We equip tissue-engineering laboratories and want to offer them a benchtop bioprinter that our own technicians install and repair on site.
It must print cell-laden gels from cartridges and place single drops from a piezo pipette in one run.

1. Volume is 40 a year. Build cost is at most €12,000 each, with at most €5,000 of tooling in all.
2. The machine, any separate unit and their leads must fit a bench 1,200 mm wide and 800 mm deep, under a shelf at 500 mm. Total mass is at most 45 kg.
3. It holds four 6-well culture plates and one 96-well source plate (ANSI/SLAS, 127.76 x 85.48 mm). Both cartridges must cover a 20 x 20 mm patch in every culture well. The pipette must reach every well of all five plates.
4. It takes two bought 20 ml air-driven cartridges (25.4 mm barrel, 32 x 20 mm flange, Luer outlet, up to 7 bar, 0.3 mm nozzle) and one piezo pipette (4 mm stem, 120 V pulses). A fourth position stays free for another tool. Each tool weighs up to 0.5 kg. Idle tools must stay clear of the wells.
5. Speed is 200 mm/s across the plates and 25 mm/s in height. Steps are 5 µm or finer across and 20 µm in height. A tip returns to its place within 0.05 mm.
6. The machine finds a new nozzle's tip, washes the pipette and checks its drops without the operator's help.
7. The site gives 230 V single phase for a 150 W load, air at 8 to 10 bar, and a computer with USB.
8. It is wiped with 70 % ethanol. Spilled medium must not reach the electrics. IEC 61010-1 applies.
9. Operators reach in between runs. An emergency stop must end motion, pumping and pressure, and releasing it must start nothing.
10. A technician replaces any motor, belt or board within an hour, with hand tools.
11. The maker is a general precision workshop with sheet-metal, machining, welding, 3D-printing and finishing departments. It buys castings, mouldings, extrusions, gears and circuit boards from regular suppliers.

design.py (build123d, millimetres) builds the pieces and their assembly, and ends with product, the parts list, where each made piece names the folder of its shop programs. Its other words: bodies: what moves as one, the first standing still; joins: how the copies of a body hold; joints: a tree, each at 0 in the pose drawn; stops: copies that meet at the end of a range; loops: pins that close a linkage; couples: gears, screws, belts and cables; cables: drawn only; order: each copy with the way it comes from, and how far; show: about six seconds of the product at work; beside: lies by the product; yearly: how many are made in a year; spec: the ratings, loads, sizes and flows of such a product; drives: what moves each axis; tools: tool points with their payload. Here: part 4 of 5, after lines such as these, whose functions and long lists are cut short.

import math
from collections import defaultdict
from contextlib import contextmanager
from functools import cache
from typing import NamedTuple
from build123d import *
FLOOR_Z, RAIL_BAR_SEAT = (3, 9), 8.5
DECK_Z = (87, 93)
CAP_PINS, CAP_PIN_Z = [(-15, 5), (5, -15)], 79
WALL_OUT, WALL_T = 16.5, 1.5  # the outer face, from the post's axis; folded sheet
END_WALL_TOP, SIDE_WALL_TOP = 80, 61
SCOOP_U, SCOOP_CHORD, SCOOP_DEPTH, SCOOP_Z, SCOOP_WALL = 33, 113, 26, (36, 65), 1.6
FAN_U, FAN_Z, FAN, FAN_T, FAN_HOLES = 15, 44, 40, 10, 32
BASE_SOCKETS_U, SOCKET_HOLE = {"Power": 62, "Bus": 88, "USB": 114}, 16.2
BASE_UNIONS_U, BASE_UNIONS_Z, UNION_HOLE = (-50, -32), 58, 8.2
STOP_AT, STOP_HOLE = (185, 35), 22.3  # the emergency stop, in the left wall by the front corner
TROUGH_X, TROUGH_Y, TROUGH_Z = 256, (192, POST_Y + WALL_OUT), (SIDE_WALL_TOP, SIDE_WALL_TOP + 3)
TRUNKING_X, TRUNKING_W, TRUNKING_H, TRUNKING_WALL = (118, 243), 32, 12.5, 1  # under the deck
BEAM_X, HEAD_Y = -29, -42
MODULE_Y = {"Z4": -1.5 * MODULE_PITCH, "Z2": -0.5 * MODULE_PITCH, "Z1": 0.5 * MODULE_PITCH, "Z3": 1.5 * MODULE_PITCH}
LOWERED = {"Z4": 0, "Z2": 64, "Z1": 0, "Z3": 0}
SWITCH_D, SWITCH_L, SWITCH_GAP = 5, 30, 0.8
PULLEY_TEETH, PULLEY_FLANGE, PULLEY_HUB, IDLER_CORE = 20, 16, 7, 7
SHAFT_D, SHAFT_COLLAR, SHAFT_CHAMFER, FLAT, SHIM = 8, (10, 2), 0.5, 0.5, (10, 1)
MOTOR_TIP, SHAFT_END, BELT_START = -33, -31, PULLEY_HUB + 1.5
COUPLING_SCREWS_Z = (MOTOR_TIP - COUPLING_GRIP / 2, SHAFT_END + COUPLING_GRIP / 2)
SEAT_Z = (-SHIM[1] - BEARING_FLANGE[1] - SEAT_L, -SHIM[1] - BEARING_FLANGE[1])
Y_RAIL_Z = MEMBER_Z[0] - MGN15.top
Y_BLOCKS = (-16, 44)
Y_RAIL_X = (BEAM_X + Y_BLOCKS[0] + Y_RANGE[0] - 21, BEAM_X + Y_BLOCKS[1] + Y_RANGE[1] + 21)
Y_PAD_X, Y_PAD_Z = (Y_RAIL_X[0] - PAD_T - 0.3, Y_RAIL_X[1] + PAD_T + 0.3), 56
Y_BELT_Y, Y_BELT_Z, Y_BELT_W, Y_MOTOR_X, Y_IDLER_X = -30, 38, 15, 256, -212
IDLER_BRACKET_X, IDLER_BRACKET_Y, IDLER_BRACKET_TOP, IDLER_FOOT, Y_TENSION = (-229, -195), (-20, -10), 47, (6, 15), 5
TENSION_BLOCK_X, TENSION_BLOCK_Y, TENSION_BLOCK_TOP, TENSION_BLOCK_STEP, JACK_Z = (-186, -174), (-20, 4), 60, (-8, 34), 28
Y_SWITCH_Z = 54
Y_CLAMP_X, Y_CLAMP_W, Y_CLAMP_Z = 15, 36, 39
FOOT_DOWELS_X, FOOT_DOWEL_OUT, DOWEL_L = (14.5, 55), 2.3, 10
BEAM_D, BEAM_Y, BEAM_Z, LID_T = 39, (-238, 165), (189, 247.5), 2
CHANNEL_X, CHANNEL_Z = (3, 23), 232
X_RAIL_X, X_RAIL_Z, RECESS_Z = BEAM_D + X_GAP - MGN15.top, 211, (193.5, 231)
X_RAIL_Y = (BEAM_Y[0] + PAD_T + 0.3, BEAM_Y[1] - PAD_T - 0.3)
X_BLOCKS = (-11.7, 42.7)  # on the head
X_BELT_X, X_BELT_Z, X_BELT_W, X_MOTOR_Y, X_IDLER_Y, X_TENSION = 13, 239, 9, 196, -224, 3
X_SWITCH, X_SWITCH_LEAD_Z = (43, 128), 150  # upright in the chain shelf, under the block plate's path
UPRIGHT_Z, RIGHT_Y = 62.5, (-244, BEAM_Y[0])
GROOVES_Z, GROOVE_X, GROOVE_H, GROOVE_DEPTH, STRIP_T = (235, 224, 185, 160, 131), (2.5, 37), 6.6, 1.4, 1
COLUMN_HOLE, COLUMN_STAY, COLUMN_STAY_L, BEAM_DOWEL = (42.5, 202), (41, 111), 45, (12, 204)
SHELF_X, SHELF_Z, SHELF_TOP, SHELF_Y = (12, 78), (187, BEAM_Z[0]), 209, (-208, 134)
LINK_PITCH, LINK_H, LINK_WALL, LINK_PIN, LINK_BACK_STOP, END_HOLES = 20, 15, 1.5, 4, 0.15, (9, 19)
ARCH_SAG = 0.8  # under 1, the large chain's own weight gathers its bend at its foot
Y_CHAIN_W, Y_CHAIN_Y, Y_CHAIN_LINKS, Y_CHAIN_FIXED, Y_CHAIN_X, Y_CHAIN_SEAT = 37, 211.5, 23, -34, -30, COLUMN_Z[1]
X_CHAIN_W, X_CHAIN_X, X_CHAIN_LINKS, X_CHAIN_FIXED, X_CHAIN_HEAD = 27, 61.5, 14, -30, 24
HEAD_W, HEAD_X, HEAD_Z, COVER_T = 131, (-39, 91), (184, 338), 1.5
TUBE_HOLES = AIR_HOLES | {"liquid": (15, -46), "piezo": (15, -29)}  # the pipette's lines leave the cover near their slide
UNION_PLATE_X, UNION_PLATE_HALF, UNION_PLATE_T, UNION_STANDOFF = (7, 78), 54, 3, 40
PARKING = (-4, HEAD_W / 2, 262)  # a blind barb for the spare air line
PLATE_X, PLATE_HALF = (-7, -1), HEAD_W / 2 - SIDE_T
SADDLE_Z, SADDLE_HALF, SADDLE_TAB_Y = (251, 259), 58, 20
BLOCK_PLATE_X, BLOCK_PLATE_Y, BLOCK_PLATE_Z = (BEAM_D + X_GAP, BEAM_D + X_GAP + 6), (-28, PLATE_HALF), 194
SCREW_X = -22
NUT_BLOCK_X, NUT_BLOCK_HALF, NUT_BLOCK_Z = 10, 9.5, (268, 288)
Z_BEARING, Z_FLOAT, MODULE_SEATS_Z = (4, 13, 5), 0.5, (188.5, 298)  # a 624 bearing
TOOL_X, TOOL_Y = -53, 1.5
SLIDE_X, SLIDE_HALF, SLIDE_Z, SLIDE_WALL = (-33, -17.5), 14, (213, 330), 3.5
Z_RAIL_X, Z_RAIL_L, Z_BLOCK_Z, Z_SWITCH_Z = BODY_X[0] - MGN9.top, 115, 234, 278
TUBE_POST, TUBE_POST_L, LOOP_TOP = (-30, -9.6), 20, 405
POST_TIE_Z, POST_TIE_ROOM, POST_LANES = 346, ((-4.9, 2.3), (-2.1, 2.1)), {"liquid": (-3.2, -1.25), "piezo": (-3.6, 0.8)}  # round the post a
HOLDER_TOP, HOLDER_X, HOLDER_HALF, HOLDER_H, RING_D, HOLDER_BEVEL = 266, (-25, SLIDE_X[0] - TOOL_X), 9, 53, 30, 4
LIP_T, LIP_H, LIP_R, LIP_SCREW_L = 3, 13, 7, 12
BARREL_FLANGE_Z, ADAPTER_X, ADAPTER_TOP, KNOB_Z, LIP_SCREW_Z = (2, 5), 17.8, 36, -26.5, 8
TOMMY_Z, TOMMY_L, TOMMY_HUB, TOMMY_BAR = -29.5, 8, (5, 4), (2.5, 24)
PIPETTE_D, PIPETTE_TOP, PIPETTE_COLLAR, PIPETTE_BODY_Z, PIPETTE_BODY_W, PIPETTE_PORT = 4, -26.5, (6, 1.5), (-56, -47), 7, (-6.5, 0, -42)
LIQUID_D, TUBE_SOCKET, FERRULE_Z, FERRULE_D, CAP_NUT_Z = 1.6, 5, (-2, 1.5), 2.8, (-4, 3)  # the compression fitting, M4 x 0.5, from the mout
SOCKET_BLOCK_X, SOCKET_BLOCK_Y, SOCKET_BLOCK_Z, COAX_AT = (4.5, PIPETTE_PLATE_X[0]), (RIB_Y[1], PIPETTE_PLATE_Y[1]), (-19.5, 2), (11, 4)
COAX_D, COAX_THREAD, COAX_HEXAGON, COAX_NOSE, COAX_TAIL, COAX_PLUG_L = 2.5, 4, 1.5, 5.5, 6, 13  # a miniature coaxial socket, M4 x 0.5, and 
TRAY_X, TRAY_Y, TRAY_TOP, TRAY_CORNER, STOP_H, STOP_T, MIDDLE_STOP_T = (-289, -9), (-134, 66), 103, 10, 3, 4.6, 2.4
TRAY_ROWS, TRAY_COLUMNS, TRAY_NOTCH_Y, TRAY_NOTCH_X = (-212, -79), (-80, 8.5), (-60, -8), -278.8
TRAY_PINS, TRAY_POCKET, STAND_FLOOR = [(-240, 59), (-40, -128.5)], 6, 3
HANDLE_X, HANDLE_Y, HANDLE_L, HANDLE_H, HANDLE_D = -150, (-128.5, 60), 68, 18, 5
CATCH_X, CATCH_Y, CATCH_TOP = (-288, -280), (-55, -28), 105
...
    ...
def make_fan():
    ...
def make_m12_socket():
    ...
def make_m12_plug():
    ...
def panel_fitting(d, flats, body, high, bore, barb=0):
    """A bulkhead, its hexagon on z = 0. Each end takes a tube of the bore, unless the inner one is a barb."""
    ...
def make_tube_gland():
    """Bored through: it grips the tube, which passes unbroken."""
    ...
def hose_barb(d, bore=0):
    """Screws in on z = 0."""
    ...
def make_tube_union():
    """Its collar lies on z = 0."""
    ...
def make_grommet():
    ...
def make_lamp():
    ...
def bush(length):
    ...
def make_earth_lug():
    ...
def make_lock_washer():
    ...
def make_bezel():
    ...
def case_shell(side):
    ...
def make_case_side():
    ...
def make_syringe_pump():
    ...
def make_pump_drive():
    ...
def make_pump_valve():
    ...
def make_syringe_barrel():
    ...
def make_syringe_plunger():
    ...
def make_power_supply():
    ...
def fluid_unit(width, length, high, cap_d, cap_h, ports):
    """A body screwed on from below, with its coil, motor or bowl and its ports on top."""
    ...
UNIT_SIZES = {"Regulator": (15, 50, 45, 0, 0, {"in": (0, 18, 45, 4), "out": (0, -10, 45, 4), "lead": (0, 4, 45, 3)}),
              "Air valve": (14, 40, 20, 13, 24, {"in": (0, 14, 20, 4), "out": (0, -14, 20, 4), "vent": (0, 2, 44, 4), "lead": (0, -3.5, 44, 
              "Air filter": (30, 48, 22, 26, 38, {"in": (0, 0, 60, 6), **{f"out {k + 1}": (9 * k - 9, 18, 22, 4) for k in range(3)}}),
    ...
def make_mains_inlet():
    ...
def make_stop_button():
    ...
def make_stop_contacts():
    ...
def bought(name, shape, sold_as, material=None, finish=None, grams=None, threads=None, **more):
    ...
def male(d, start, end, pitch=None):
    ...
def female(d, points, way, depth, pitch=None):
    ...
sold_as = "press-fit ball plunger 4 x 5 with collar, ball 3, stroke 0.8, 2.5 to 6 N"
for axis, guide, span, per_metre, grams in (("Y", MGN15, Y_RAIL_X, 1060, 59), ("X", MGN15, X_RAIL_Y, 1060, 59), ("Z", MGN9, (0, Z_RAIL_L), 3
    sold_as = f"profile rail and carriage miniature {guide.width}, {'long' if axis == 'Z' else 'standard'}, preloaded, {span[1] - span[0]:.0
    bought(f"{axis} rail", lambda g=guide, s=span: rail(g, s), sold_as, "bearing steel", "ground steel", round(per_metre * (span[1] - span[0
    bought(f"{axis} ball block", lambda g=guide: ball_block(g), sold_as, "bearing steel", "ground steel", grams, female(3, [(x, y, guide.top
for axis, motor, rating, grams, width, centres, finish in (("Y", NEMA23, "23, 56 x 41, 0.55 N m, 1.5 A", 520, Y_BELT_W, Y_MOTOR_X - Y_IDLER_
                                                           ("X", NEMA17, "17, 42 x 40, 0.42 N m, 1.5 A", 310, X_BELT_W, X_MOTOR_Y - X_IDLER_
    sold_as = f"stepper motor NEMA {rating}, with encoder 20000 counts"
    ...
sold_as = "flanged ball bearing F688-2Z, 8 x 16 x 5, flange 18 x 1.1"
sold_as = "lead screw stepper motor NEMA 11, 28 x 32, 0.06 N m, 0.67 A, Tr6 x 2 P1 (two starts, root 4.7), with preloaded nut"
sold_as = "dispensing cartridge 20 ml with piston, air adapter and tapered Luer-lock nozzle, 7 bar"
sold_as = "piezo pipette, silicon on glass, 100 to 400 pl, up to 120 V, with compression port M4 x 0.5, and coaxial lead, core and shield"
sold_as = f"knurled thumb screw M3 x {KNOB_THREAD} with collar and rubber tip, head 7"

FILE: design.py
bought("Tray handle", make_tray_handle, "bow handle 5 x 68, tapped M3", "stainless steel 304", "chrome", None, female(3, [(x, 0, 0) for x in about(0, HANDLE_L)], UP, 8))
for name, sold_as in (("Sensor head", "through-beam light barrier, emitter or receiver, 0.5 aperture"), ("Tool sensor", "reflex light sensor")):
    bought(name, make_sensor_head, f"miniature {sold_as}, 6 x 6 x 10, 5 V, M3 stud", "PBT-GF30", "black plastic", 1, male(3, (0, 0, 0), (0, 0, -SENSOR_STUD)))
bought("Drop camera", make_drop_camera, "USB board camera with lens", "ABS", "black plastic", 15)
bought("Back light", make_back_light, "LED flash module 5 V, with trigger input", "ABS", "black plastic", 3)
bought("Diffuser", make_strobe_window, "opal glass 18 x 15.8 x 1", "glass", "white plastic")
bought("Strobe window", make_strobe_window, "window glass 18 x 15.8 x 1", "glass", "clear")
bought("Fan", make_fan, "axial fan 40 x 40 x 10, 24 V 1.2 W", "PBT-GF30", "black plastic", 17)
for name, coding in (("Power", "T-coded, 60 V 12 A"), ("Bus", "A-coded, 60 V 4 A"), ("USB", "B-coded, 60 V 4 A")):
    bought(f"{name} socket", make_m12_socket, f"circular connector M12, panel, front mount, {coding}", "brass", "nickel", 21,
           male(16, (0, 0, 0), (0, 0, -15), 1.5) + female(12, [(0, 0, 4)], DOWN, 9, 1))
    if name != "USB":
        bought(f"{name} plug", make_m12_plug, f"circular connector M12, cable plug, {coding}", "TPU", "black plastic", 18, male(12, (0, 0, 4), (0, 0, -4), 1))
bought("Socket nut", lambda: nut(16, 19, 3), "panel nut M16 x 1.5", "brass", "nickel", 3, female(16, [(0, 0, 0)], UP, 3, 1.5))
for name, sizes, pitch, sold_as, material, finish in (
        ("Air fitting", (8, 11, 9.8, 15, 4), 0.75, "push-in bulkhead fitting M8 x 0.75, 4 mm tube, long body, 10 bar", "brass", "nickel"),
        ("Air inlet", (12, 14, 11.8, 17, 6), 1, "push-in bulkhead union M12 x 1, 6 mm tube, 10 bar", "brass", "nickel"),
        ("Silencer", (5, 9, 7.5, 9, 2, 3.2), 0.8, "exhaust silencer M5, with barb for 4 mm tube", "brass", "nickel"),
        ("Liquid union", (8, 11, 9, 14, 1.6), 0.75, "bulkhead compression union M8 x 0.75, 1.6 mm tube", "PP", "#d8d8d8 plastic"),
        ("Wash union", (8, 11, 9, 14, 3.2), 0.75, "bulkhead compression union M8 x 0.75, 3.2 mm tube", "PP", "#d8d8d8 plastic"),
        ("Piezo socket", (6, 9, 7.5, 6, 2.5), 1, "coaxial panel socket M6, core and shield, 250 V", "brass", "nickel")):
    bought(name, lambda s=sizes: panel_fitting(*s), sold_as, material, finish, None, male(sizes[0], (0, 0, 0), (0, 0, -7), pitch))
bought("Tube gland", make_tube_gland, "bored-through bulkhead fitting M8 x 0.75, 1.6 mm tube", "PP", "#d8d8d8 plastic", None, male(8, (0, 0, 0), (0, 0, -7), 0.75))
bought("Air inlet nut", lambda: nut(12, 14, 3), "panel nut M12 x 1", "brass", "nickel", None, female(12, [(0, 0, 0)], UP, 3, 1))
bought("Hose barb", lambda: hose_barb(2.1, 1.1), "hose barb M3, for 3.2 x 1.6 tube, with sealing ring", "stainless steel 316", "stainless steel", None, male(3, (0, 0, 0), (0, 0, -6)))
bought("Blind barb", lambda: hose_barb(3.2), "blanking barb M3, for 4 x 2.5 tube", "brass", "nickel", None, male(3, (0, 0, 0), (0, 0, -6)))
bought("Tube union", make_tube_union, "push-in bulkhead union M8 x 0.75, 4 mm tube, 10 bar", "brass", "nickel", None, male(8, (0, 0, 0), (0, 0, -10), 0.75))
bought("Union nut", lambda: nut(8, 10, 2.5), "panel nut M8 x 0.75", "brass", "nickel", None, female(8, [(0, 0, 0)], UP, 2.5, 0.75))
bought("Grommet", make_grommet, "rubber grommet 8 x 11, for 1.5 sheet", "rubber EPDM", "black rubber")
for name, length in (("Deck bush", DECK_Z[1] - DECK_Z[0]), ("Camera bush", DECK_Z[1] - DECK_Z[0] + STAND_FLOOR)):
    bought(name, lambda n=length: bush(n), f"rubber grommet bush 5.4 x 7 x {length}, with one flange", "rubber EPDM", "black rubber")
bought("Earth lug", make_earth_lug, "crimp ring terminal M4, 0.5-1.5 mm2", "copper", "tin")
bought("Lock washer", make_lock_washer, "toothed lock washer M4, DIN 6797 A, 4.3 x 8 x 0.5", "spring steel", "zinc steel")
bought("Lamp", make_lamp, "LED indicator 24 V, M4 body, with twin lead", "brass", "#c4c6c8 plastic", None, male(LAMP_D, (0, 0, 0), (0, 0, -10)))
sold_as = "instrument case 3 U, 42 HP, 271 deep"
bought("Bezel", make_bezel, sold_as, "aluminium A380", "#5d6172 paint", 420, [t for name in PANEL_HP for t in female(2.5, [(x, PANEL_Y[1], z) for x, _, z in panel_screws(name).seats if name != "rear"], LEFT, BEZEL_D - PANEL_Y[1])])
bought("Case top", lambda: case_shell(1), sold_as, "steel", "#c2c3c6 paint")
bought("Case bottom", lambda: case_shell(-1), sold_as, "steel", "#c2c3c6 paint")
bought("Case side", make_case_side, sold_as, "aluminium 6063-T6", "#33353d paint")
sold_as = "syringe pump module with stepper motor and lead screw, 30 mm stroke, 24 V 0.8 A"
bought("Syringe pump", make_syringe_pump, sold_as, "aluminium", "black paint", 750,
       female(3, [(x, PANEL_Y[1], z) for x, _, z in PUMP_SCREWS.seats], LEFT, 7.5) + female(14, [(VALVE_AT[0], PANEL_Y[1], VALVE_AT[1])], LEFT, 10, 1))
bought("Pump drive", make_pump_drive, sold_as, "stainless steel 304", "steel", 20, female(3, [(VALVE_AT[0], SYRINGE_Y + 3, DRIVE_PIN_Z)], LEFT, 8))
bought("Pump valve", make_pump_valve, "rotary valve head, 3 ports, for syringe pump", "PTFE", "#d0d0d0 plastic", 35,
       male(14, (VALVE_AT[0], PANEL_Y[0], VALVE_AT[1]), (VALVE_AT[0], PANEL_Y[1] + 8, VALVE_AT[1]), 1) + female(6, [(VALVE_AT[0], SYRINGE_Y, VALVE_AT[1] - VALVE_D / 2 - 4)], UP, 7))
bought("Syringe barrel", make_syringe_barrel, "glass syringe 250 ul", "glass", "clear", None, male(6, (0, 0, VALVE_AT[1] - VALVE_D / 2 - 4), (0, 0, VALVE_AT[1] - VALVE_D / 2 + 2)))
bought("Syringe plunger", make_syringe_plunger, "glass syringe 250 ul", "stainless steel 316", "steel")
bought("Power supply", make_power_supply, "enclosed power supply 24 V 150 W, 6.5 A, 85 to 264 V AC, 159 x 97 x 30", "aluminium", "aluminium", 480,
       female(3, [(x, y, 0) for x, y in SUPPLY_HOLES], UP, 4) + female(3, [(-SUPPLY[0] / 2, y, SUPPLY_SIDE_Z) for _, y in SUPPLY_HOLES[:2]], REAR, 5.5))
for name, sold_as, finish, grams in (("Regulator", "proportional pressure regulator 0 to 7 bar, 24 V 0.12 A, set point 0 to 10 V into 10 kohm, monitor 1 to 5 V", "white plastic", 100),
                                     ("Air valve", "fast pneumatic solenoid valve 3/2, 24 V 2 W, closed at rest", "#2f5fa8 plastic", 60),
                                     ("Air filter", "compressed air filter 5 um with three outlets, 10 bar", "aluminium", 110),
                                     ("Piezo amplifier", "piezo pulse amplifier module, 24 V 5 W, pulses of 0 to 120 V, set by 0 to 10 V", "black paint", 60),
                                     ("Feed pump", "diaphragm liquid pump 50 ml/min, 24 V 2 W", "#dcdcdc plastic", 55),
                                     ("Diaphragm pump", "diaphragm liquid pump 100 ml/min, 24 V 4 W", "#dcdcdc plastic", 90),
                                     ("Relief valve", "flow-through relief valve 5 bar, PTFE wetted, three compression ports for 1.6 mm tube", "#dcdcdc plastic", 25)):
    bought(name, lambda n=name: fluid_unit(*UNIT_SIZES[n]), sold_as, "aluminium", finish, grams, female(3, [(x, y, 0) for x, y in UNIT_HOLES], UP, 6))
bought("Mains inlet", make_mains_inlet, "IEC appliance inlet with switch and fuse T 3.15 A, C14, 250 V 10 A, screwed", "PA6", "black plastic", 30)
bought("Stop button", make_stop_button, "emergency stop button 22 mm, 40 mm head, twist release", "PA6", "red plastic", 30, male(22, (0, 0, 0), (0, 0, -16), 1.5))
bought("Stop contacts", make_stop_contacts, "emergency stop contact block, 2 NC, 24 V 10 A", "PA6", "black plastic", 30, female(22, [(0, 0, 0)], UP, 15, 1.5))


# ---- Energy chains
def link_angles(links, turned_at):
    """Each link takes the mean angle of its stretch of a curve."""
    return [sum(turned_at((k + (i + 0.5) / 8) * LINK_PITCH) for i in range(8)) / 8 for k in range(links)]


def half_circle(links, flat, radius):
    """A chain that lies flat so far and then turns back."""
    return link_angles(links, lambda s: min(max(math.degrees((s - flat) / radius), 0), 180))


def arch(links, flat, power):
    """A chain that its nine tubes and leads hold open: its bend eases steadily from the trough to its moving end."""
    return link_angles(links, lambda s: 180 * (1 - (1 - max((s - flat) / (links * LINK_PITCH - flat), 0) ** ARCH_SAG) ** power))


def chain_pins(headings):
    pins = [(0, 0)]
    for angle in headings:
        pins.append((pins[-1][0] + LINK_PITCH * math.cos(math.radians(angle)), pins[-1][1] + LINK_PITCH * math.sin(math.radians(angle))))
    return pins


class Chain(NamedTuple):
    axis: str
    links: int
    start: tuple
    way: tuple
    end: tuple
    shape: object
    guess: float
    loose: tuple
    between: tuple

    def headings(self, travel=0):
        """The loop that reaches the moving end: its flat length and the other size of its shape are solved for."""
        along, high = Vector(self.end).sub(self.start).dot(Vector(self.way)) - travel, self.end[2] - self.start[2]
        flat, size = 120 - travel / 2, self.guess
        for _ in range(12):
            (a, b), (a1, b1), (a2, b2) = (chain_pins(self.shape(self.links, flat + i, size + j))[-1] for i, j in ((0, 0), (0.1, 0), (0, 0.1)))
            det = 10 * ((a1 - a) * (b2 - b) - (a2 - a) * (b1 - b))
            flat += ((along - a) * (b2 - b) - (a2 - a) * (high - b)) / det
            size += ((a1 - a) * (high - b) - (along - a) * (b1 - b)) / det
        return self.shape(self.links, flat, size)

    def place(self, along, high, angle):
        way, c, s = Vector(self.way), math.cos(math.radians(angle)), math.sin(math.radians(angle))
        return facing(Vector(self.start) + way * along + Vector(UP) * high, Vector(UP) * c - way * s, way * c + Vector(UP) * s)

    def places(self):
        headings = self.headings()
        return [self.place(*pin, angle) for pin, angle in zip(chain_pins(headings), headings)]

    def ends(self):
        """The fixed and the moving end link."""
        return self.place(-LINK_PITCH, 0, 0), self.place(*chain_pins(self.headings())[-1], 180)

    def ties(self):
        return [end * Pos(u, 0, 0) for end, u in zip(self.ends(), (LINK_PITCH - mid(END_HOLES), mid(END_HOLES)))]

    def folds(self, travel=0):
        headings = self.headings(travel)
        return [b - a for a, b in zip([0] + headings, headings)]

    def body(self, k):
        return f"{self.axis} link {k + 1}"


Y_CHAIN = Chain("Y", Y_CHAIN_LINKS, (Y_CHAIN_FIXED, Y_CHAIN_Y, TROUGH_Z[1] + LINK_H / 2), FRONT, (Y_CHAIN_X, Y_CHAIN_Y, Y_CHAIN_SEAT + LINK_H / 2),
                arch, 1.6, (9, 17), ("frame", "bridge"))
X_CHAIN = Chain("X", X_CHAIN_LINKS, spot(BRIDGE, (X_CHAIN_X, X_CHAIN_FIXED, SHELF_Z[1] + LINK_H / 2)), RIGHT, spot(HEAD, (X_CHAIN_X, X_CHAIN_HEAD, SADDLE_Z[1] + LINK_H / 2)),
                half_circle, 35, (5, 7, 9), ("bridge", "head"))

# ---- Assembly: where each copy lies, what it moves with, and the order of work
places, bodies, joins, benches = defaultdict(list), defaultdict(list, frame=[]), [], [[]]


def lay(piece, body, *spots):
    names = [f"{piece}-{len(places[piece]) + k + 1}" for k in range(len(spots))]
    places[piece] += spots
    bodies[body] += names
    return names


def put(names, way=UP, travel=60, **how):
    benches[-1].append({"put": names, **({} if {"path", "in_place"} & set(how) else {"from": way, "travel": travel}), **how})
    return names


def join(names, others, how):
    joins.extend([name, other, how] for name, other in zip(names, others * len(names) if len(others) == 1 else others))


def screw_in(screws, place, body="frame", **how):
    name = f"{ {CAP: 'Cap', BUTTON: 'Button', SUNK: 'Countersunk'}[screws.standard]} screw M{screws.d}x{screws.length}"
    bought(name, lambda: make_screw(*screws[:3]), f"{screws.standard} M{screws.d}x{screws.length}", finish="stainless steel")
    screws = screws.at(place)
    back = tuple(-v for v in screws.way)
    return put(lay(name, body, *[facing(seat, back) for seat in screws.seats]), back, screws.length + 5, **how)


def screw_rail(screws, place, body, blocks, along, shift):
    """The screws under the ball blocks go in with the blocks pushed aside."""
    middles = [places[name.rpartition("-")[0]][int(name.rpartition("-")[2]) - 1].position for name in blocks]
    hidden = [seat for seat in screws.seats if any(abs((Vector(spot(place, seat)) - middle).dot(Vector(along))) < 26 for middle in middles)]
    screw_in(screws._replace(seats=[seat for seat in screws.seats if seat not in hidden]), place, body)
    screw_in(screws._replace(seats=hidden), place, body, aside={name: tuple(Vector(along) * shift) for name in blocks})


@contextmanager
def bench(name, way=UP, travel=100, **how):
    """What is built aside, and then put in as one."""
    benches.append([])
    yield
    steps = benches.pop()
    benches[-1].append({"group": name, "steps": steps})
    put(["@" + name], way, travel, **how)


def belt_drive(axis, motor, drive, housing, screws, place, body):
    """The shaft goes into its bearings from the motor's side, with its coupling on. The pulley is pushed home on the shim, which takes up the end play."""
    out, back, turning, rings = heading(drive, UP), heading(drive, DOWN), f"{axis} rotor", []

    def set_screw(d, z):
        put(lay("Set screw", turning, drive * facing((d / 2 - FLAT + 4, 0, z), REAR)), heading(drive, REAR), 25)

    housing = put(lay(housing, body, place))
    for z, way in zip(SEAT_Z, (DOWN, UP)):
        outer, inner = (lay(f"Flanged {part} ring", on, drive * facing((0, 0, z), way)) for part, on in (("outer", body), ("inner", turning)))
        put(outer + inner, heading(drive, way))
        join(outer, housing, "press")
        rings += inner
    with bench(f"{axis} shaft", back):
        join(rings, put(lay(f"{axis} shaft", turning, drive)), "glue")  # retaining compound
        put(lay(f"{axis} coupling", turning, drive), back)
        set_screw(SHAFT_D, COUPLING_SCREWS_Z[1])
    put(lay("Shim", turning, drive * Pos(0, 0, -SHIM[1])), out)
    put(lay(f"{axis} pulley", turning, drive), out)
    set_screw(SHAFT_D, PULLEY_HUB / 2)
    flange = drive * Pos(0, 0, MOTOR_TIP - motor.shaft_l)
    put(lay(f"{axis} motor", body, flange) + lay(f"{axis} rotor", turning, flange), back)
    screw_in(screws, place, body)
    set_screw(motor.shaft_d, COUPLING_SCREWS_Z[0])


def mount_board(name, standoff_name, height, place, body):
    board = place * BOARDS[name]
    put(lay(standoff_name, body, *[board * Pos(x, y, -height) for x, y in BOARD_HOLES[name]]))
    put(lay(f"{name.capitalize()} board", body, board))
    screw_in(board_screws(name), board, body)


PANEL_NUTS = {"Lamp": "Thin nut M4", "Silencer": "Thin nut M5", "Piezo socket": "Thin nut M6", "Air inlet": "Air inlet nut", "Stop button": "Stop contacts",
              **dict.fromkeys(("Air fitting", "Liquid union", "Wash union", "Tube union", "Tube gland"), "Union nut"), **dict.fromkeys(("Power socket", "Bus socket", "USB socket"), "Socket nut")}


def on_panel(place, fittings, faces=PANEL_Y):
    """Each fitting goes in from outside, and its nut from inside."""
    for piece, spots in fittings.items():
        put(lay(piece, "frame", *[place * facing((x, faces[0], z), RIGHT, REAR) for x, z in spots]), heading(place, RIGHT))
        if piece in PANEL_NUTS:
            put(lay(PANEL_NUTS[piece], "frame", *[place * facing((x, faces[1], z), LEFT, REAR) for x, z in spots]), heading(place, LEFT))


def wall_with_nuts(name, place, *rows):
    """A nut is pressed into the flange, from inside, for each screw of a row; a row names the flange's outer face."""
    wall = put(lay(name, "frame", place))
    for screws, z in rows:
        nuts = lay("Clinch nut", "frame", *[place * facing((u, y, z + WALL_T * screws.way[2]), screws.way) for u, y, _ in screws.seats])
        join(put(nuts, screws.way, 15), wall, "press")
    return wall


def earth_stack(name):
    """Each piece on an earth stud, with its place; the lugs point different ways."""
    z, turns = 0, iter(LUG_TURNS)
    for piece in EARTH_STACKS[name]:
        yield piece, EARTH_STUDS[name] * Pos(0, 0, z) * Rot(0, 0, next(turns) if piece == "Earth lug" else 0)
        z += EARTH_PARTS[piece]


def earth_stud(name, place):
    """A toothed washer bites into the bare metal under the first lug."""
    screw_in(EARTH_SCREWS[name], place)
    for piece, at in earth_stack(name):
        put(lay(piece, "frame", at), heading(at, UP), 20)


def foot_dowels(side, way):
    join(put(lay("Dowel", "bridge", *[BRIDGE * facing(Vector(at) - Vector(way) * (DOWEL_L - FOOT_DOWEL_OUT), way) for at in FOOT_DOWELS[side]]), way), ["Cross member-1"], "press")


def upright(side, way, beam_screws):
    """Goes on sideways, over its dowels."""
    plate = put(lay(f"{side.capitalize()} upright", "bridge", BRIDGE), way)
    screw_in(beam_screws, BRIDGE, "bridge")
    screw_in(GUSSET_SCREWS[side], BRIDGE, "bridge")
    join(put(lay("Rubber pad", "bridge", BRIDGE * facing((BEAM_D - 5.5, BEAM_Y[side == "left"], X_RAIL_Z), way)), REAR), plate, "glue")


Y_IDLER = facing((Y_IDLER_X, IDLER_BRACKET_Y[0], Y_BELT_Z), RIGHT, FRONT)
X_IDLER = BRIDGE * facing((X_BELT_X, X_IDLER_Y, CHANNEL_Z), UP, RIGHT)
PLUNGER = facing((CATCH_X[1], mid(CATCH_Y), PLUNGER_Z), REAR)
SLIDES = {name: HEAD * MODULES[name] * Pos(0, 0, -LOWERED[name]) for name in MODULES}
SYRINGE = BOX * Pos(VALVE_AT[0], SYRINGE_Y, 0)
BOX_BACK = BOX * BOX_REAR
EARTH_STUDS = {"panel": BOX_BACK * facing((PANEL_EARTH[0], PANEL_Y[1], PANEL_EARTH[1]), LEFT, UP), "chassis": BOX * Pos(*CHASSIS_EARTH, CHASSIS_Z[1]),
               "case": BOX * Pos(*CASE_EARTH, CHASSIS_Z[0] - CHASSIS_STANDOFF)}

# Base. Set screws, idler axles, the jack screw and the screws of the belt clamps go in with thread locker.
put(lay("Floor plate", "frame", BASE))
put(lay("Corner post", "frame", *POSTS))
screw_in(POST_SCREWS.at(*POSTS), BASE)
put(lay("Machine foot", "frame", *POSTS), DOWN)
rail_bars = put(lay("Rail bar", "frame", RAIL_BARS[0])) + put(lay("Plain rail bar", "frame", RAIL_BARS[1]))
screw_in(RAIL_BAR_SCREWS.at(*RAIL_BARS), BASE)
put(lay("Wall standoff", "frame", *[facing(seat, REAR) for seat in WALL_STUDS.at(*RAIL_BARS).seats]), REAR)
# The right rail is pressed to its shoulder. The left one is tightened hole by hole as the cross member is run along, which sets it parallel.
for bar, name in zip(RAIL_BARS, rail_bars):
    track = lay("Y rail", "frame", bar * Pos(mid(Y_RAIL_X), 0, Y_RAIL_Z))
    blocks = lay("Y ball block", "bridge", *[bar * Pos(BEAM_X + x, 0, Y_RAIL_Z) for x in Y_BLOCKS])
    put(track + blocks)
    screw_rail(Y_RAIL_SCREWS, bar, "frame", blocks, REAR, 150)
    join(put(lay("Rubber pad", "frame", *[bar * facing((x, 0, Y_PAD_Z), way) for x, way in zip(Y_PAD_X, (FRONT, REAR))])), [name], "glue")
with bench("Y idler"):
    put(lay("Idler bracket", "frame", BASE))
    put(lay("Y idler core", "frame", Y_IDLER) + lay("Y idler", "Y idler", Y_IDLER), RIGHT)
    screw_in(Y_IDLER_SCREW, BASE)
screw_in(IDLER_BRACKET_SCREWS, BASE)
with bench("tension block"):
    put(lay("Tension block", "frame", BASE))
    put(lay("Home switch", "frame", facing((mid(TENSION_BLOCK_X), Y_BELT_Y + Y_CLAMP_W / 2 + SWITCH_GAP, Y_SWITCH_Z), LEFT)), LEFT)
    put(lay("Switch nut", "frame", facing((mid(TENSION_BLOCK_X), TENSION_BLOCK_Y[1], Y_SWITCH_Z), LEFT)), LEFT, 25)

screw_in(TENSION_BLOCK_SCREWS, BASE)
join(put(lay("Dowel", "frame", *[Pos(x, y, FLOOR_Z[0]) for x, y in Y_BRACKET_DOWELS])), ["Floor plate-1"], "press")
with bench("Y drive", REAR):  # for service it slides out the same way, with the rear wall off and the belt slipped from its pulley
    belt_drive("Y", NEMA23, Y_DRIVE, "Y motor bracket", Y_MOTOR_SCREWS, BASE, "frame")
screw_in(Y_BRACKET_SCREWS, BASE)
put(lay("Y belt", "frame", facing((Y_MOTOR_X, Y_BELT_Y, Y_BELT_Z), RIGHT, FRONT)), in_place="wound")  # both belts are threaded round their pulleys, and their ends laid in the clamp
put(lay("Y clamp plate", "bridge", BRIDGE), path=[(0, 0, -3), (0, -50, 0), (0, 0, 80)])
put(lay("Y belt clamp", "bridge", BRIDGE))
put(lay("Cross member", "bridge", BRIDGE))
screw_in(Y_BLOCK_SCREWS, BRIDGE, "bridge")
screw_in(Y_CLAMP_SCREWS, BRIDGE, "bridge")
screw_in(JACK_SCREW, BASE)  # tensions the belt, with the idler bracket's screws eased; all three are reached through the hatch
foot_dowels("right", RIGHT)
foot_dowels("left", LEFT)
mount_board("axis", "Board standoff", 8, BASE, "frame")
with bench("front wall"):
    wall = wall_with_nuts("Front wall", FRONT_WALL, (FRONT_WALL_SCREWS, FLOOR_Z[1]))
    join(put(lay("Grip scoop", "frame", FRONT_WALL * Pos(SCOOP_U, 0, 0)), REAR), wall, "glue")
with bench("right wall", RIGHT):
    wall_with_nuts("Right wall", RIGHT_WALL, (SIDE_WALL_SCREWS, FLOOR_Z[1]))
with bench("left wall", LEFT):
    wall_with_nuts("Left wall", LEFT_WALL, (SIDE_WALL_SCREWS, FLOOR_Z[1]), (TROUGH_SCREWS, SIDE_WALL_TOP))
    on_panel(LEFT_WALL, {"Stop button": [STOP_AT]}, (0, WALL_T))
screw_in(FRONT_WALL_SCREWS, FRONT_WALL)
screw_in(SIDE_WALL_SCREWS.at(RIGHT_WALL, LEFT_WALL), BASE)
put(lay("Cross bar", "frame", *CROSS_BARS))
with bench("deck"):
    deck = put(lay("Deck", "frame", BASE))
    put(lay("Side bar", "frame", *SIDE_BARS), DOWN)
    screw_in(SIDE_BAR_SCREWS.at(*SIDE_BARS), BASE)
    join(put(lay("Tray dowel", "frame", *[Pos(x, y, DECK_Z[0]) for x, y in TRAY_PINS])), deck, "press")
    put(lay("Hatch gasket", "frame", BASE))
    put(lay("Deck hatch", "frame", BASE))
    screw_in(HATCH_SCREWS, BASE)
    with bench("tray catch"):
        catch = put(lay("Tray catch", "frame", BASE))
        plunger = lay("Ball plunger", "frame", PLUNGER)
        put(plunger + lay("Plunger ball", "catch ball", PLUNGER), REAR, 20)
        join(plunger, catch, "press")
    screw_in(CATCH_SCREWS, BASE)
    put(lay("Plate stand", "frame", BASE))
    screw_in(STAND_SCREWS, BASE)
    for hole in DECK_HOLES:
        join(put(lay("Camera bush" if hole in STROBE_HOLES else "Deck bush", "frame", Pos(*hole, DECK_Z[0])), DOWN), deck, "press")
    join(put(lay("Trunking", "frame", *[Pos(0, y, DECK_Z[0]) for _, y in (SENSOR_HOLE, *STROBE_HOLES)]), DOWN), deck, "glue")
screw_in(CORNER_SCREW.at(*POSTS[:2]), BASE)
screw_in(LOW_CORNER_SCREW.at(*POSTS[2:]), BASE)
screw_in(DECK_SCREWS.at(*CROSS_BARS), BASE)
for k, post in enumerate(POSTS):
    pins = put(lay("Dowel", "frame", *[post * Pos(x, y, CAP_PIN_Z) for x, y in CAP_PINS]))
    join(pins, [f"Corner post-{k + 1}"], "press")
    join(pins, put(lay("Post cap", "frame", post)), "press")
with bench("rear wall", REAR):
    put(lay("Rear wall", "frame", REAR_WALL))
    put(lay("Fan", "frame", REAR_WALL * facing((FAN_U, WALL_T, FAN_Z), LEFT, REAR)), FRONT)
    screw_in(FAN_SCREWS, REAR_WALL)
    put(lay("Nut M3", "frame", *[REAR_WALL * facing((u, WALL_T + FAN_T, z), LEFT) for u, _, z in FAN_SCREWS.seats]), FRONT)
    on_panel(REAR_WALL, {**{f"{name} socket": [(u, FAN_Z)] for name, u in BASE_SOCKETS_U.items()}, "Wash union": [(u, BASE_UNIONS_Z) for u in BASE_UNIONS_U]}, (0, WALL_T))
screw_in(REAR_WALL_SCREWS, REAR_WALL)

# The stations go on, and come off for cleaning, from above; their lines are drawn up out of their slack
with bench("service block"):
    service = put(lay("Service block", "frame", BASE))
    for name, heads in (("Sensor head", BARRIERS), ("Tool sensor", TOOL_SENSOR)):
        put(lay(name, "frame", *[Pos(*at, SENSOR_SEAT) * Rot(0, 0, turn) for at, turn in heads.items()]))
    put(lay("Nut M3", "frame", *[facing((*at, SENSOR_ROOM_TOP), DOWN, LEFT) for at in SENSORS]), DOWN)
    join(put(lay("Nozzle wiper", "frame", BASE)), service, "glue")
screw_in(SERVICE_SCREWS, BASE)
put(lay("Service plate", "frame", BASE))
screw_in(SERVICE_PLATE_SCREWS, BASE)
with bench("wash block"):
    put(lay("Wash block", "frame", BASE))
    put(lay("Hose barb", "frame", *[facing((WASH_WELL_X, y, DECK_Z[1]), DOWN) for y in WASH_WELLS]), DOWN)
screw_in(WASH_SCREWS, BASE)
with bench("strobe"):
    housing = put(lay("Strobe housing", "frame", BASE))
    for name, y in (("Strobe window", STROBE_WALL_Y[0]), ("Diffuser", LIGHT_WALL_Y[1] + WINDOW[1])):
        join(put(lay(name, "frame", Pos(mid(STROBE_X), y, CAMERA_AT[2]))), housing, "glue")
    for name, at, screws in (("Drop camera", CAMERA_AT, CAMERA_SCREWS), ("Back light", LIGHT_AT, LIGHT_SCREWS)):
        put(lay(name, "frame", Pos(*at)))
        screw_in(screws, Pos(*at))
put(lay("Strobe lid", "frame", BASE))
screw_in(STROBE_SCREWS, BASE)

# Bridge
with bench("bridge", path=[(0, 4, 0), (0, 0, 200)]):
    put(lay("Beam", "bridge", BRIDGE))
    on_rail = lambda y: BRIDGE * facing((X_RAIL_X, y, X_RAIL_Z), REAR, LEFT)
    blocks = lay("X ball block", "head", *[on_rail(HEAD_Y + y) for y in X_BLOCKS])
    put(lay("X rail", "bridge", on_rail(mid(X_RAIL_Y))) + blocks, REAR)
    screw_rail(X_RAIL_SCREWS, BRIDGE, "bridge", blocks, RIGHT, 130)  # with the rail pressed down on its shoulder
    for side, way in (("right", RIGHT), ("left", LEFT)):
        put(lay(f"{side.capitalize()} gusset", "bridge", BRIDGE), DOWN)
        screw_in(GUSSET_TOP_SCREW[side], BRIDGE, "bridge")
        join(put(lay("Dowel", "bridge", BRIDGE * facing((BEAM_DOWEL[0], BEAM_Y[side == "left"] - 7 * way[1], BEAM_DOWEL[1]), way)), way), ["Beam-1"], "press")
    upright("left", LEFT, LEFT_BEAM_SCREWS)
    screw_in(GUSSET_TOE_SCREW, BRIDGE, "bridge")
    put(lay("X idler core", "bridge", X_IDLER) + lay("X idler", "X idler", X_IDLER))
    screw_in(X_IDLER_SCREW, BRIDGE, "bridge")
screw_in(LEFT_FOOT_SCREWS, BRIDGE, "bridge")
upright("right", RIGHT, RIGHT_BEAM_SCREWS)
screw_in(RIGHT_FOOT_SCREWS, BRIDGE, "bridge")
strips = lay("Groove strip", "bridge", *[BRIDGE * facing((mid(GROOVE_X), RIGHT_Y[0] + GROOVE_DEPTH, z), RIGHT, REAR) for z in GROOVES_Z])
join(put(strips, RIGHT), ["Right upright-1"], "glue")
put(lay("Chain trough", "frame", BASE), LEFT)
screw_in(TROUGH_SCREWS, LEFT_WALL)
put(lay("Y chain fixed end", "frame", Y_CHAIN.ends()[0]))
screw_in(Y_CHAIN_FIXED_SCREWS, BASE)
with bench("X drive", travel=160):
    belt_drive("X", NEMA17, BRIDGE * X_DRIVE, "X bearing housing", X_MOTOR_SCREWS, BRIDGE, "bridge")
    put(lay("X motor plate", "bridge", BRIDGE))
    screw_in(X_HOUSING_SCREWS, BRIDGE, "bridge")
screw_in(MOTOR_PLATE_SCREWS, BRIDGE, "bridge")
put(lay("X belt", "bridge", BRIDGE * facing((X_BELT_X, X_MOTOR_Y, X_BELT_Z), UP, RIGHT)), in_place="wound")
put(lay("X belt clamp", "head", HEAD), path=[(2, 0, 0), (0, 0, 60)])
put(lay("X clamp plate", "head", HEAD))
screw_in(X_CLAMP_PLATE_SCREWS, HEAD, "head")  # then the drive is drawn back in its slots, and its screws are tightened
put(lay("Beam cover", "bridge", BRIDGE))
screw_in(LID_SCREWS, BRIDGE, "bridge")

# Head
put(lay("Block plate", "head", HEAD), REAR)
screw_in(X_BLOCK_SCREWS, HEAD, "head")  # with the plate's ledge down on both blocks
with bench("head", travel=160):
    plate = put(lay("Carriage plate", "head", HEAD))
    join(put(lay("Dowel", "head", *[HEAD * facing((PLATE_X[1], y, z), FRONT) for y in MODULE_Y.values() for z in MODULE_SEATS_Z]), FRONT), plate, "press")
    put(lay("Saddle", "head", HEAD), REAR)
    screw_in(SADDLE_SCREWS, HEAD, "head")
    for name, module in MODULES.items():
        module, slide, moving = HEAD * module, SLIDES[name], f"{name} slide"
        with bench(f"{name} module", FRONT):
            body = put(lay("Z body", "head", module))
            outer, inner = lay("Bearing outer ring", "head", module * Pos(0, 0, HEAD_Z[0])), lay("Bearing inner ring", f"{name} screw", module * Pos(0, 0, HEAD_Z[0]))
            put(outer + inner, DOWN)
            join(outer, body, "press")
            with bench(moving, FRONT):
                put(lay("Z slide", moving, slide))
                blocks = lay("Z ball block", "head", module * facing((Z_RAIL_X, TOOL_Y, Z_BLOCK_Z), REAR, UP))
                put(lay("Z rail", moving, slide * facing((Z_RAIL_X, TOOL_Y, mid(SLIDE_Z)), REAR, UP)) + blocks, REAR)
                screw_rail(Z_RAIL_SCREWS, slide, moving, blocks, UP, -55 if LOWERED[name] else 55)
                put(lay("Tube post", moving, slide * Pos(*TUBE_POST_STUD.seats[0])))
            screw_in(Z_BLOCK_SCREWS, module, "head")  # rail and block are each pressed to their shoulder, which sets the guide parallel to the screw's bores
            with bench(f"{name} nut", REAR):
                put(lay("Nut block", moving, slide))
                put(lay("Lead nut", moving, slide))
                screw_in(NUT_SCREWS, slide, moving)  # left loose until the nut has found the screw's line, slide down; a key then reaches them from the open rear
            screw_in(FINGER_SCREWS, slide, moving)
            motor, spindle = lay("Z motor", "head", module), lay("Lead screw", f"{name} screw", module)
            put(motor + spindle, travel=130)
            join(inner, spindle, "glue")  # retaining compound sets where the motor puts the screw, so nothing is preloaded
            screw_in(Z_MOTOR_SCREWS, module, "head")
        screw_in(MODULE_SCREWS, module, "head")
    for side, way, screws in zip(("Right", "Left"), (RIGHT, LEFT), SIDE_SCREWS):
        put(lay(f"{side} side plate", "head", HEAD), way)
        screw_in(screws, HEAD, "head")
    put(lay("Blind barb", "head", HEAD * facing(PARKING, LEFT)), LEFT)
screw_in(BLOCK_PLATE_SCREWS, HEAD, "head")
screw_in(X_CLAMP_SCREWS, HEAD, "head")
put(lay("Home switch", "head", *[HEAD * facing((SCREW_X + NUT_BLOCK_X + SWITCH_GAP, y, Z_SWITCH_Z), REAR) for y in MODULE_Y.values()]), REAR)
put(lay("Switch nut", "head", *[HEAD * facing((PLATE_X[1], y, Z_SWITCH_Z), REAR) for y in MODULE_Y.values()]), REAR, 25)

# Chains and covers
with bench("shelf", REAR):
    put(lay("Chain shelf", "bridge", BRIDGE))
    put(lay("X chain fixed end", "bridge", X_CHAIN.ends()[0]))
    screw_in(X_CHAIN_FIXED_SCREWS, BRIDGE, "bridge")
    put(lay("Nut M3", "bridge", *[BRIDGE * facing((x, y, SHELF_Z[0]), DOWN) for x, y, _ in X_CHAIN_FIXED_SCREWS.seats]), DOWN)
    put(lay("Home switch", "bridge", BRIDGE * facing((*X_SWITCH, BLOCK_PLATE_Z - SWITCH_GAP), DOWN)), DOWN)
    put(lay("Switch nut", "bridge", BRIDGE * facing((*X_SWITCH, SHELF_Z[0]), DOWN)), DOWN, 30)
screw_in(SHELF_SCREWS, BRIDGE, "bridge")
put(lay("X chain moving end", "head", X_CHAIN.ends()[1]))
screw_in(X_CHAIN_END_SCREWS, HEAD, "head")
put(lay("Column standoff", "bridge", *[BRIDGE * Pos(*seat) for seat in COLUMN_STUDS.seats]))
put(lay("Column stay", "bridge", BRIDGE * facing(COLUMN_STAY_STUD.seats[0], LEFT)), LEFT)
put(lay("Column cover", "bridge", BRIDGE), path=[(0, 1.5, 0), (0, 0, 160)])
screw_in(COLUMN_STAY_SCREW, BRIDGE, "bridge")
put(lay("Y chain moving end", "bridge", Y_CHAIN.ends()[1]))
screw_in(Y_CHAIN_END_SCREWS, BRIDGE, "bridge")
for chain in (Y_CHAIN, X_CHAIN):
    for k, place in enumerate(chain.places()):
        put(lay(f"{chain.axis} chain link", chain.body(k), place), in_place="threaded")  # the links snap together on their pins
    for body, place, end, turn in zip(chain.between, chain.ties(), ("fixed", "moving"), (0, 180)):
        join(put(lay(f"{chain.axis} cable tie", body, place * Rot(turn, 0, 0)), in_place="tied"), [f"{chain.axis} chain {end} end-1"], "tie")
mount_board("head", "Head standoff", 30, HEAD, "head")
put(lay("Union standoff", "head", *[HEAD * HEAD_BOARD * Pos(x, y, BOARD_T) for x, y in UNION_POSTS]))
with bench("union plate"):
    put(lay("Union plate", "head", HEAD))
    for name, at in TUBE_HOLES.items():
        piece = {"liquid": "Tube gland", "piezo": "Piezo socket"}.get(name, "Tube union")
        put(lay(piece, "head", HEAD * Pos(*at, UNION_PLATE_TOP)))
        put(lay(PANEL_NUTS[piece], "head", HEAD * facing((*at, UNION_PLATE_TOP - UNION_PLATE_T), DOWN)), DOWN)
screw_in(UNION_PLATE_SCREWS, HEAD, "head")
put(lay("Head cover", "head", HEAD), travel=110)
screw_in(COVER_TOP_SCREWS, HEAD, "head")
screw_in(COVER_REAR_SCREWS, HEAD, "head")

# Plates and tools
with bench("tray", path=[(0, 0, 14), (-320, 0, 0)], aside={"Plunger ball-1": (-0.7, 0, 0)}):
    tray = put(lay("Tray", "frame", BASE))
    put(lay("Tray handle", "frame", *[Pos(HANDLE_X, y, TRAY_TOP) for y in HANDLE_Y]))
    screw_in(HANDLE_SCREWS, BASE)
    join(put(lay("Culture plate", "frame", *[Pos(x, y, TRAY_TOP) for x in TRAY_ROWS for y in TRAY_COLUMNS])), tray, "rests")
join(tray, deck, "rests")  # on its two pins; the catch's ball clicks into it
join(put(lay("Source plate", "frame", Pos(*STAND_AT, STAND_SEAT)), path=[(0, 0, 20), (-300, 0, 0)]), ["Plate stand-1"], "rests")
for name in ("Z1", "Z2"):
    tool, moving = SLIDES[name] * TOOL, f"{name} slide"
    put(lay("Cartridge holder", moving, tool), FRONT)
    screw_in(HOLDER_SCREWS, tool, moving)
    barrel, nozzle = lay("Barrel", moving, tool), lay("Nozzle", moving, tool)
    put(barrel + nozzle + lay("Cartridge piston", f"{name} piston", tool) + lay("Air adapter", moving, tool) + lay("Adapter seal", moving, tool), travel=110)
    join(nozzle, barrel, "press")
    knob = tool * facing((HOLDER_X[0], 0, KNOB_Z), FRONT)
    put(lay("Clamp knob", moving, knob) + lay("Knob tip", moving, knob), FRONT)
    with bench(f"{name} lip screw", FRONT, 20):  # set against the adapter and locked, it keeps the bayonet from turning open
        put(lay("Lip screw", moving, tool * facing((-ADAPTER_X - LIP_SCREW_L, 0, LIP_SCREW_Z), FRONT)))
        put(lay("Nut M3", moving, tool * facing((HOLDER_X[0], 0, LIP_SCREW_Z), FRONT, LEFT)), REAR, 15)
tool = SLIDES["Z4"] * TOOL
put(lay("Pipette holder", "Z4 slide", tool), FRONT)
screw_in(PIPETTE_HOLDER_SCREWS, tool, "Z4 slide")
coax = tool * Pos(*COAX_AT, SOCKET_BLOCK_Z[1])
with bench("socket block", FRONT, 40):
    put(lay("Socket block", "Z4 slide", tool))
    put(lay("Coax socket", "Z4 slide", coax), travel=20)
screw_in(SOCKET_BLOCK_SCREW, tool, "Z4 slide")
with bench("pipette", path=[(0, 0, -20), (0, -30, 0), (-150, 0, 0)]):  # its ring keeps it from dropping while the tommy screw is undone
    put(lay("Pipette", "Z4 slide", tool) + lay("Pipette chip", "Z4 slide", tool))
    put(lay("Pipette ring", "Z4 slide", tool), travel=20)
    put(lay("Ferrule", "Z4 slide", tool * Pos(*PIPETTE_PORT)), travel=20)
    put(lay("Ferrule nut", "Z4 slide", tool * Pos(*PIPETTE_PORT)), travel=25)  # drives the ferrule into its cone, which grips and seals the tube
put(lay("Tommy screw", "Z4 slide", tool * facing((0, -PIPETTE_D / 2 - TOMMY_L, TOMMY_Z), RIGHT, REAR)), RIGHT, 20)
put(lay("Coax plug", "Z4 slide", coax), travel=20)
join(put(lay("Post tie", "Z4 slide", SLIDES["Z4"] * Pos(*TUBE_POST, POST_TIE_Z)), in_place="tied"), ["Tube post-1"], "tie")

# Fluid box
with bench("fluid box"):
    bezels = lay("Bezel", "frame", BOX, BOX_BACK)
    put(bezels + lay("Case top", "frame", BOX) + lay("Case bottom", "frame", BOX) + lay("Case side", "frame", BOX, BOX_BACK))
    for bezel, place in zip(bezels, (BOX, BOX_BACK)):
        join(put(lay("Rubber pad", "frame", *[place * Pos(x, BEZEL_D / 2 + 1, BOX_Z[0]) for x in about(0, BOX_W - 50)]), DOWN), [bezel], "glue")
    earth_stud("case", BOX)
    with bench("chassis", path=[(0, 0, 16), tuple(Vector(heading(BOX, LEFT)) * 300)]):
        put(lay("Chassis", "frame", BOX))
        put(lay("Chassis standoff", "frame", *[BOX * Pos(x, y, CHASSIS_Z[0] - CHASSIS_STANDOFF) for x, y in CHASSIS_FEET]), DOWN)
        screw_in(CHASSIS_SCREWS, BOX)
        earth_stud("chassis", BOX)
        put(lay("Power supply", "frame", BOX * Pos(*SUPPLY_AT, CHASSIS_Z[1])))
        screw_in(SUPPLY_SCREWS, BOX)
        with bench("mains hood"):
            put(lay("Mains hood", "frame", BOX))
            put(lay("Grommet", "frame", BOX * facing((HOOD_X[1], *HOOD_EXIT), REAR)), heading(BOX, REAR))
        screw_in(HOOD_SCREWS, BOX)
        for name, spots in UNITS.items():
            put(lay(name, "frame", *[BOX * Pos(x, y, CHASSIS_Z[1]) for x, y in spots]))
        screw_in(UNIT_SCREWS, BOX)
        mount_board("fluid", "Board standoff", 8, BOX, "frame")
    screw_in(CASE_SCREWS, BOX)
    out = heading(BOX, RIGHT)
    with bench("pump panel", out):
        put(lay("Pump panel", "frame", BOX))
        put(lay("Syringe pump", "frame", BOX) + lay("Pump drive", "plunger", BOX), heading(BOX, LEFT))
        screw_in(PUMP_SCREWS, BOX)
        put(lay("Pump valve", "frame", BOX), out)
        put(lay("Syringe barrel", "frame", SYRINGE) + lay("Syringe plunger", "plunger", SYRINGE), path=[(0, 0, -8), tuple(Vector(out) * 60)], aside={"Pump drive-1": (0, 0, -20)})
        put(lay("Plunger knob", "plunger", SYRINGE * facing((0, -3, DRIVE_PIN_Z), RIGHT)), out)
    put(lay("Blank panel", "frame", BOX), out)
    for name, fittings in (("liquid", {"Liquid union": LIQUID_PORTS[:1], "Wash union": LIQUID_PORTS[1:], "Lamp": LIQUID_LAMPS}),
                           ("air", {piece: [(x, z) for z in AIR_Z] for piece, x in (("Air fitting", AIR_X), ("Silencer", VENT_X), ("Lamp", AIR_LAMP_X))}),
                           ("piezo", {"Piezo socket": [PIEZO_PORT], "Lamp": [PIEZO_LAMP]})):
        with bench(f"{name} panel", out):
            put(lay(f"{name.capitalize()} panel", "frame", BOX))
            on_panel(BOX, fittings)
    with bench("rear panel", heading(BOX, LEFT)):
        put(lay("Rear panel", "frame", BOX_BACK))
        on_panel(BOX_BACK, {"Mains inlet": [INLET_AT], "Air inlet": [AIR_INLET], "Liquid union": WATER_PORTS[::4], "Wash union": WATER_PORTS[1:4],
                            **{f"{name} socket": [at] for name, at in zip(("Power", "Bus", "USB"), BOX_SOCKETS)}})
        screw_in(INLET_SCREWS, BOX_BACK)
        put(lay("Nut M3", "frame", *[BOX_BACK * facing((x, PANEL_Y[1], z), LEFT, UP) for x, _, z in INLET_SCREWS.seats]), out)
        earth_stud("panel", BOX_BACK)
    for name in PANEL_HP:
        screw_in(panel_screws(name), BOX_BACK if name == "rear" else BOX)
for name in ("Power", "Bus"):
    for socket in places[f"{name} socket"]:
        put(lay(f"{name} plug", "frame", socket), heading(socket, UP))


# ---- Cables and tubes
# Mains, 115 to 240 V AC, 2.2 A: inlet with switch and T 3.15 A fuse -> power supply, all inside the earthed hood, which no tube enters.
#   The earth runs from the inlet to a stud on the bare rear panel, and from there to the power supply, its 0 V, the chassis and the case.
# 24 V, 6.5 A: to the fluid board (1.9 A) and, by the first M12 lead, to the axis board (1.6 A), which passes it on to the head
#   board (1.1 A) by the head cable. The machine itself gets only 24 V.
# Stop button, on the axis board's stop plug: its first contact cuts all six axes, whose controllers then start with their drivers off.
#   Its second drops, by a core of the first M12 lead, a self-holding relay on the fluid board: pumps and piezo amplifier stop, and the
#   valves fall back and vent the cartridges. Releasing the button starts nothing; the relay waits for the operator's start command.
# 5 V, 0.5 A: a step-down converter on each board, for the encoders, the tip sensors and the strobe; 3.3 V from it for its STM32G0 and the RS-485 bus.
# The computer's USB comes in at the box's third M12 socket; the bus runs on by the second M12 lead and the head cable.
#   The camera has a USB lead of its own, to the base's third M12 socket. The fluid board's controller times both the piezo pulse and
#   the flash, which has a core of its own in the second M12 lead.
# Axis board: Y and X motors (1.5 A) on a TMC2226 each (2 A; 128 microsteps are 1.6 um), by the motor leads. The controller's timers
#   make their steps (128 kHz) and count the encoders (100 kHz). Home switches and tip sensors are on inputs,
#   each by its lead; the fan is on 24 V.
# Head board: four Z motors (0.67 A) on a TMC2226 each (a full step is 10 um), and four home switches on inputs, each by its lead.
# Fluid board: three valves (0.08 A), the feed pump (0.08 A) and the drain pump (0.17 A, twice the flow) on MOSFETs, with their lamps;
#   the syringe pump (0.8 A) on the bus; three regulators (0.12 A) on set points; the piezo amplifier (0.2 A) on a trigger output and a set point.
#   Each set point is a 12-bit converter with its own 2.048 V reference and an op-amp of gain 5 on 24 V: 0 to 10.24 V, for 0 to 7 bar or 0 to 120 V.
# Water: syringe pump -> relief valve (5 bar, spills to the waste bottle) -> front union -> one unbroken tube to the pipette, with no joint in the head.
# No axis has a brake: X and Y lie level, and a slide's 7 N turn its screw with 2.2 N mm at most, which friction and the motor's detent hold.
# Each lead has a core or its shield on each pin of its plug, but the tip sensors share one plug; the piezo lead is coaxial, and its shield is the way back.
# Mains cord, USB lead, air supply and the tubes to the water and waste bottles end at the box's rear panel.
cables = []
LEAD_GREY, LEAD_BLACK, AIR_BLUE, TUBE_WHITE, TUBE_CLEAR, EARTH_GREEN = "#77797d plastic", "black rubber", "#3f8fe0 plastic", "#f2f2f2 plastic", "#dfe2e4 plastic", "#8fbf2a plastic"
LEAD_LIGHT = "#cfd1d3 plastic"
AIR_D, WASH_D, SENSOR_D, WIRE_D, SLACK = 4, 3.2, 2.4, 2.2, 300
TRUNKING_FLOOR = DECK_Z[0] - TRUNKING_H + TRUNKING_WALL


def run(body, place, *corners):
    return [(body, Vector(spot(place, corner)), None) for corner in corners]


def in_chain(chain, across, high):
    first, last = zip(chain.between, chain.ties())
    links = [(chain.body(k), place * Pos(LINK_PITCH / 2, 0, 0)) for k, place in enumerate(chain.places())]
    return [(body, Vector(spot(place, (0, across, high))), heading(place, REAR)) for body, place in (first, *links, last)]


def cable(d, finish, *runs, radius=0):
    """Laid from corner to corner, with bends of the radius (five diameters, if none) as far as the straights allow."""
    marks = [mark for part in runs for mark in part]
    legs = [b[1] - a[1] for a, b in zip(marks, marks[1:])]
    cuts = [0, *[0 if mark[2] else (radius or 5 * d) * math.tan(math.radians(a.get_angle(b)) / 2) for mark, a, b in zip(marks[1:], legs, legs[1:])], 0]
    room = [1, *[min(1, leg.length / max(a + b, 0.01)) for leg, a, b in zip(legs, cuts, cuts[1:])], 1]
    through = []
    for k, (body, point, way) in enumerate(marks):
        cut, before, after = cuts[k] * min(room[k:k + 2]), legs[max(k - 1, 0)].normalized(), legs[min(k, len(legs) - 1)].normalized()
        for at, along in ((point - before * cut, way or before), (point + after * cut, way or after)):
            if not through or (at - Vector(through[-1][1])).length > 1.5:
                through.append([body, [round(v, 2) for v in at], [round(v, 4) for v in along]])
    cables.append({"d": d, "finish": finish, "through": through})


def plug(board, name, rise, shift=0):
    """The pads of a board's plug, and a corner so far above them."""
    x, y = PLUGS[board][name]
    return [spot(BOARDS[board], (x + shift, y, z)) for z in (BOARD_T if rise > 0 else 0, rise)]


def port(unit, k, name, high):
    """A port of a unit in the box, and a corner above it."""
    (x, y), (u, v, z, _) = UNITS[unit][k], UNIT_SIZES[unit][-1][name]
    return [(x + u, y + v, CHASSIS_Z[1] + z - 3), (x + u, y + v, high)]


def behind(at, depth, reach):
    """The end of what stands in a front panel, and a corner behind it."""
    return [(at[0], PANEL_Y[0] + depth + step, at[1]) for step in (0, reach)]


def behind_rear(at, depth, reach):
    return [spot(BOX_REAR, point) for point in behind(at, depth, reach)]


def terminal(k, high, shift=0):
    """The supply's terminals: L, N, earth, 0 V twice, 24 V twice."""
    x, y = SUPPLY_AT[0] + 9.5 * (k - 3) + shift, SUPPLY_AT[1] - SUPPLY[1] / 2 + 8
    return [(x, y, CHASSIS_Z[1] + 14), (x, y, high)]


def earth_lug(name, k, high):
    """The barrel of a lug on an earth stud, and two corners that lead away from its plate."""
    lug = [at for piece, at in earth_stack(name) if piece == "Earth lug"][k]
    return [spot(BOX.inverse() * lug, (0, y, z)) for y, z in ((LUG_L - 6, 2), (LUG_L + 11, 2), (LUG_L + 11, high))]


def out_of_the_hood(k):
    """The way of one of five wires through the hood's grommet."""
    y, z = (middle + 2.4 * way(math.radians(72 * k)) for middle, way in zip(HOOD_EXIT, (math.cos, math.sin)))
    return [(HOOD_X[1] + step, y, z) for step in (-16, 13)]


def in_box(d, finish, start, end, *between):
    cable(d, finish, run("frame", BOX, *start, *between, *end[::-1]))


# In the fluid box
for k, (colour, u, z) in enumerate((("#7a4a28 plastic", 7, 9), ("#2a5fd0 plastic", -7, 9), (EARTH_GREEN, 0, -12))):
    pin = behind_rear((INLET_AT[0] + u, INLET_AT[1] + z), 24, 14)
    in_box(WIRE_D, colour, pin, terminal(k, INLET_AT[1] + z) if k < 2 else earth_lug("panel", 0, 35))
in_box(WIRE_D, EARTH_GREEN, earth_lug("panel", 1, 40), earth_lug("chassis", 0, 30), (-20, 170, HOOD_EXIT[1]), *out_of_the_hood(0))
in_box(WIRE_D, EARTH_GREEN, earth_lug("panel", 2, 40), terminal(2, 84))
in_box(WIRE_D, EARTH_GREEN, earth_lug("chassis", 1, 44), earth_lug("case", 0, 60))
in_box(WIRE_D, EARTH_GREEN, terminal(2, 52, 1.2), terminal(3, 52, -1.2))
in_socket = lambda u, z: behind_rear((BOX_SOCKETS[0][0] + u, BOX_SOCKETS[0][1] + z), 15, 50)
for k, (load_plus, load_zero) in enumerate(([plug("fluid", "power", 46, shift) for shift in (-POWER_PITCH, 0)], [in_socket(u, 2) for u in (2, -2)])):
    in_box(WIRE_D, "red plastic", terminal(5 + k, 70 + 3 * k), load_plus, *out_of_the_hood(1 + k))
    in_box(WIRE_D, LEAD_BLACK, terminal(3 + k, 63 + 3 * k), load_zero, *out_of_the_hood(3 + k))
in_box(WIRE_D, "orange plastic", in_socket(0, -2), plug("fluid", "power", 52, POWER_PITCH))
in_box(4, LEAD_GREY, plug("fluid", "bus", 92), behind_rear(BOX_SOCKETS[1], 15, 40))
in_box(4, LEAD_GREY, plug("fluid", "USB", 85), behind_rear(BOX_SOCKETS[2], 15, 40))
in_box(6, AIR_BLUE, behind_rear(AIR_INLET, 4, 38), port("Air filter", 0, "in", 102)[:1])
for k, z in enumerate(AIR_Z):
    in_box(AIR_D, AIR_BLUE, port("Air filter", 0, f"out {k + 1}", 82 + 5 * k), port("Regulator", k, "in", 82 + 5 * k))
    in_box(AIR_D, AIR_BLUE, port("Regulator", k, "out", 82), port("Air valve", k, "in", 82))
    for name, x, deep, high in (("out", AIR_X, 4, 78 + 5 * k), ("vent", VENT_X, 10, 103 + 5 * k)):
        in_box(AIR_D, AIR_BLUE, port("Air valve", k, name, high), behind((x, z), deep, 26 - deep), *([(x, 38, high)] if z < 60 else []))
    in_box(2.5, LEAD_BLACK, plug("fluid", f"valve {k + 1}", 58 + 4 * k), port("Air valve", k, "lead", 90 + 4 * k))
    in_box(3, LEAD_GREY, plug("fluid", f"regulator {k + 1}", 60 + 4 * k), port("Regulator", k, "lead", 108 + 4 * k))
# The water keeps to a lane between the hood and the fluid board
for k, (pump, high) in enumerate((("Feed pump", 98), ("Diaphragm pump", 90))):
    in_box(2.5, LEAD_BLACK, plug("fluid", f"pump {k + 1}", 62), port(pump, 0, "lead", 103 + 4 * k))
    in_box(WASH_D, TUBE_WHITE, behind_rear(WATER_PORTS[1 + k], 4, 68), port(pump, 0, "in", high), (9 + 5 * k, 160, 98), (9 + 5 * k, 74, high))
in_box(WASH_D, TUBE_WHITE, port("Feed pump", 0, "out", 60), behind(LIQUID_PORTS[1], 4, 14))
in_box(WASH_D, TUBE_WHITE, port("Diaphragm pump", 0, "out", 98), behind_rear(WATER_PORTS[3], 4, 68), (19, 62, 98), (19, 156, 98))
in_box(LIQUID_D, TUBE_WHITE, behind_rear(WATER_PORTS[0], 4, 68), behind(VALVE_AT, 58, 15), (5, 160, 104), (5, 80.5, VALVE_AT[1]))
in_box(LIQUID_D, TUBE_WHITE, behind((VALVE_AT[0] + 12, VALVE_AT[1]), 58, 13), port("Relief valve", 0, "in", 60), (VALVE_AT[0] + 12, 78.5, 60), (-4, 78.5, 60))
in_box(LIQUID_D, TUBE_WHITE, port("Relief valve", 0, "out", LIQUID_PORTS[0][1]), behind(LIQUID_PORTS[0], 4, 12))
in_box(LIQUID_D, TUBE_WHITE, port("Relief valve", 0, "spill", 126), behind_rear(WATER_PORTS[4], 4, 35), (12, 150, 126), (72, 190, 126))
in_box(4, LEAD_GREY, plug("fluid", "syringe pump", 82), [(-63, 45, 113), (-38, 45, 113)])
in_box(3, LEAD_GREY, plug("fluid", "amplifier", 36), port("Piezo amplifier", 0, "lead", 66))
in_box(COAX_D, TUBE_WHITE, port("Piezo amplifier", 0, "out", 74), behind(PIEZO_PORT, 4, 22))
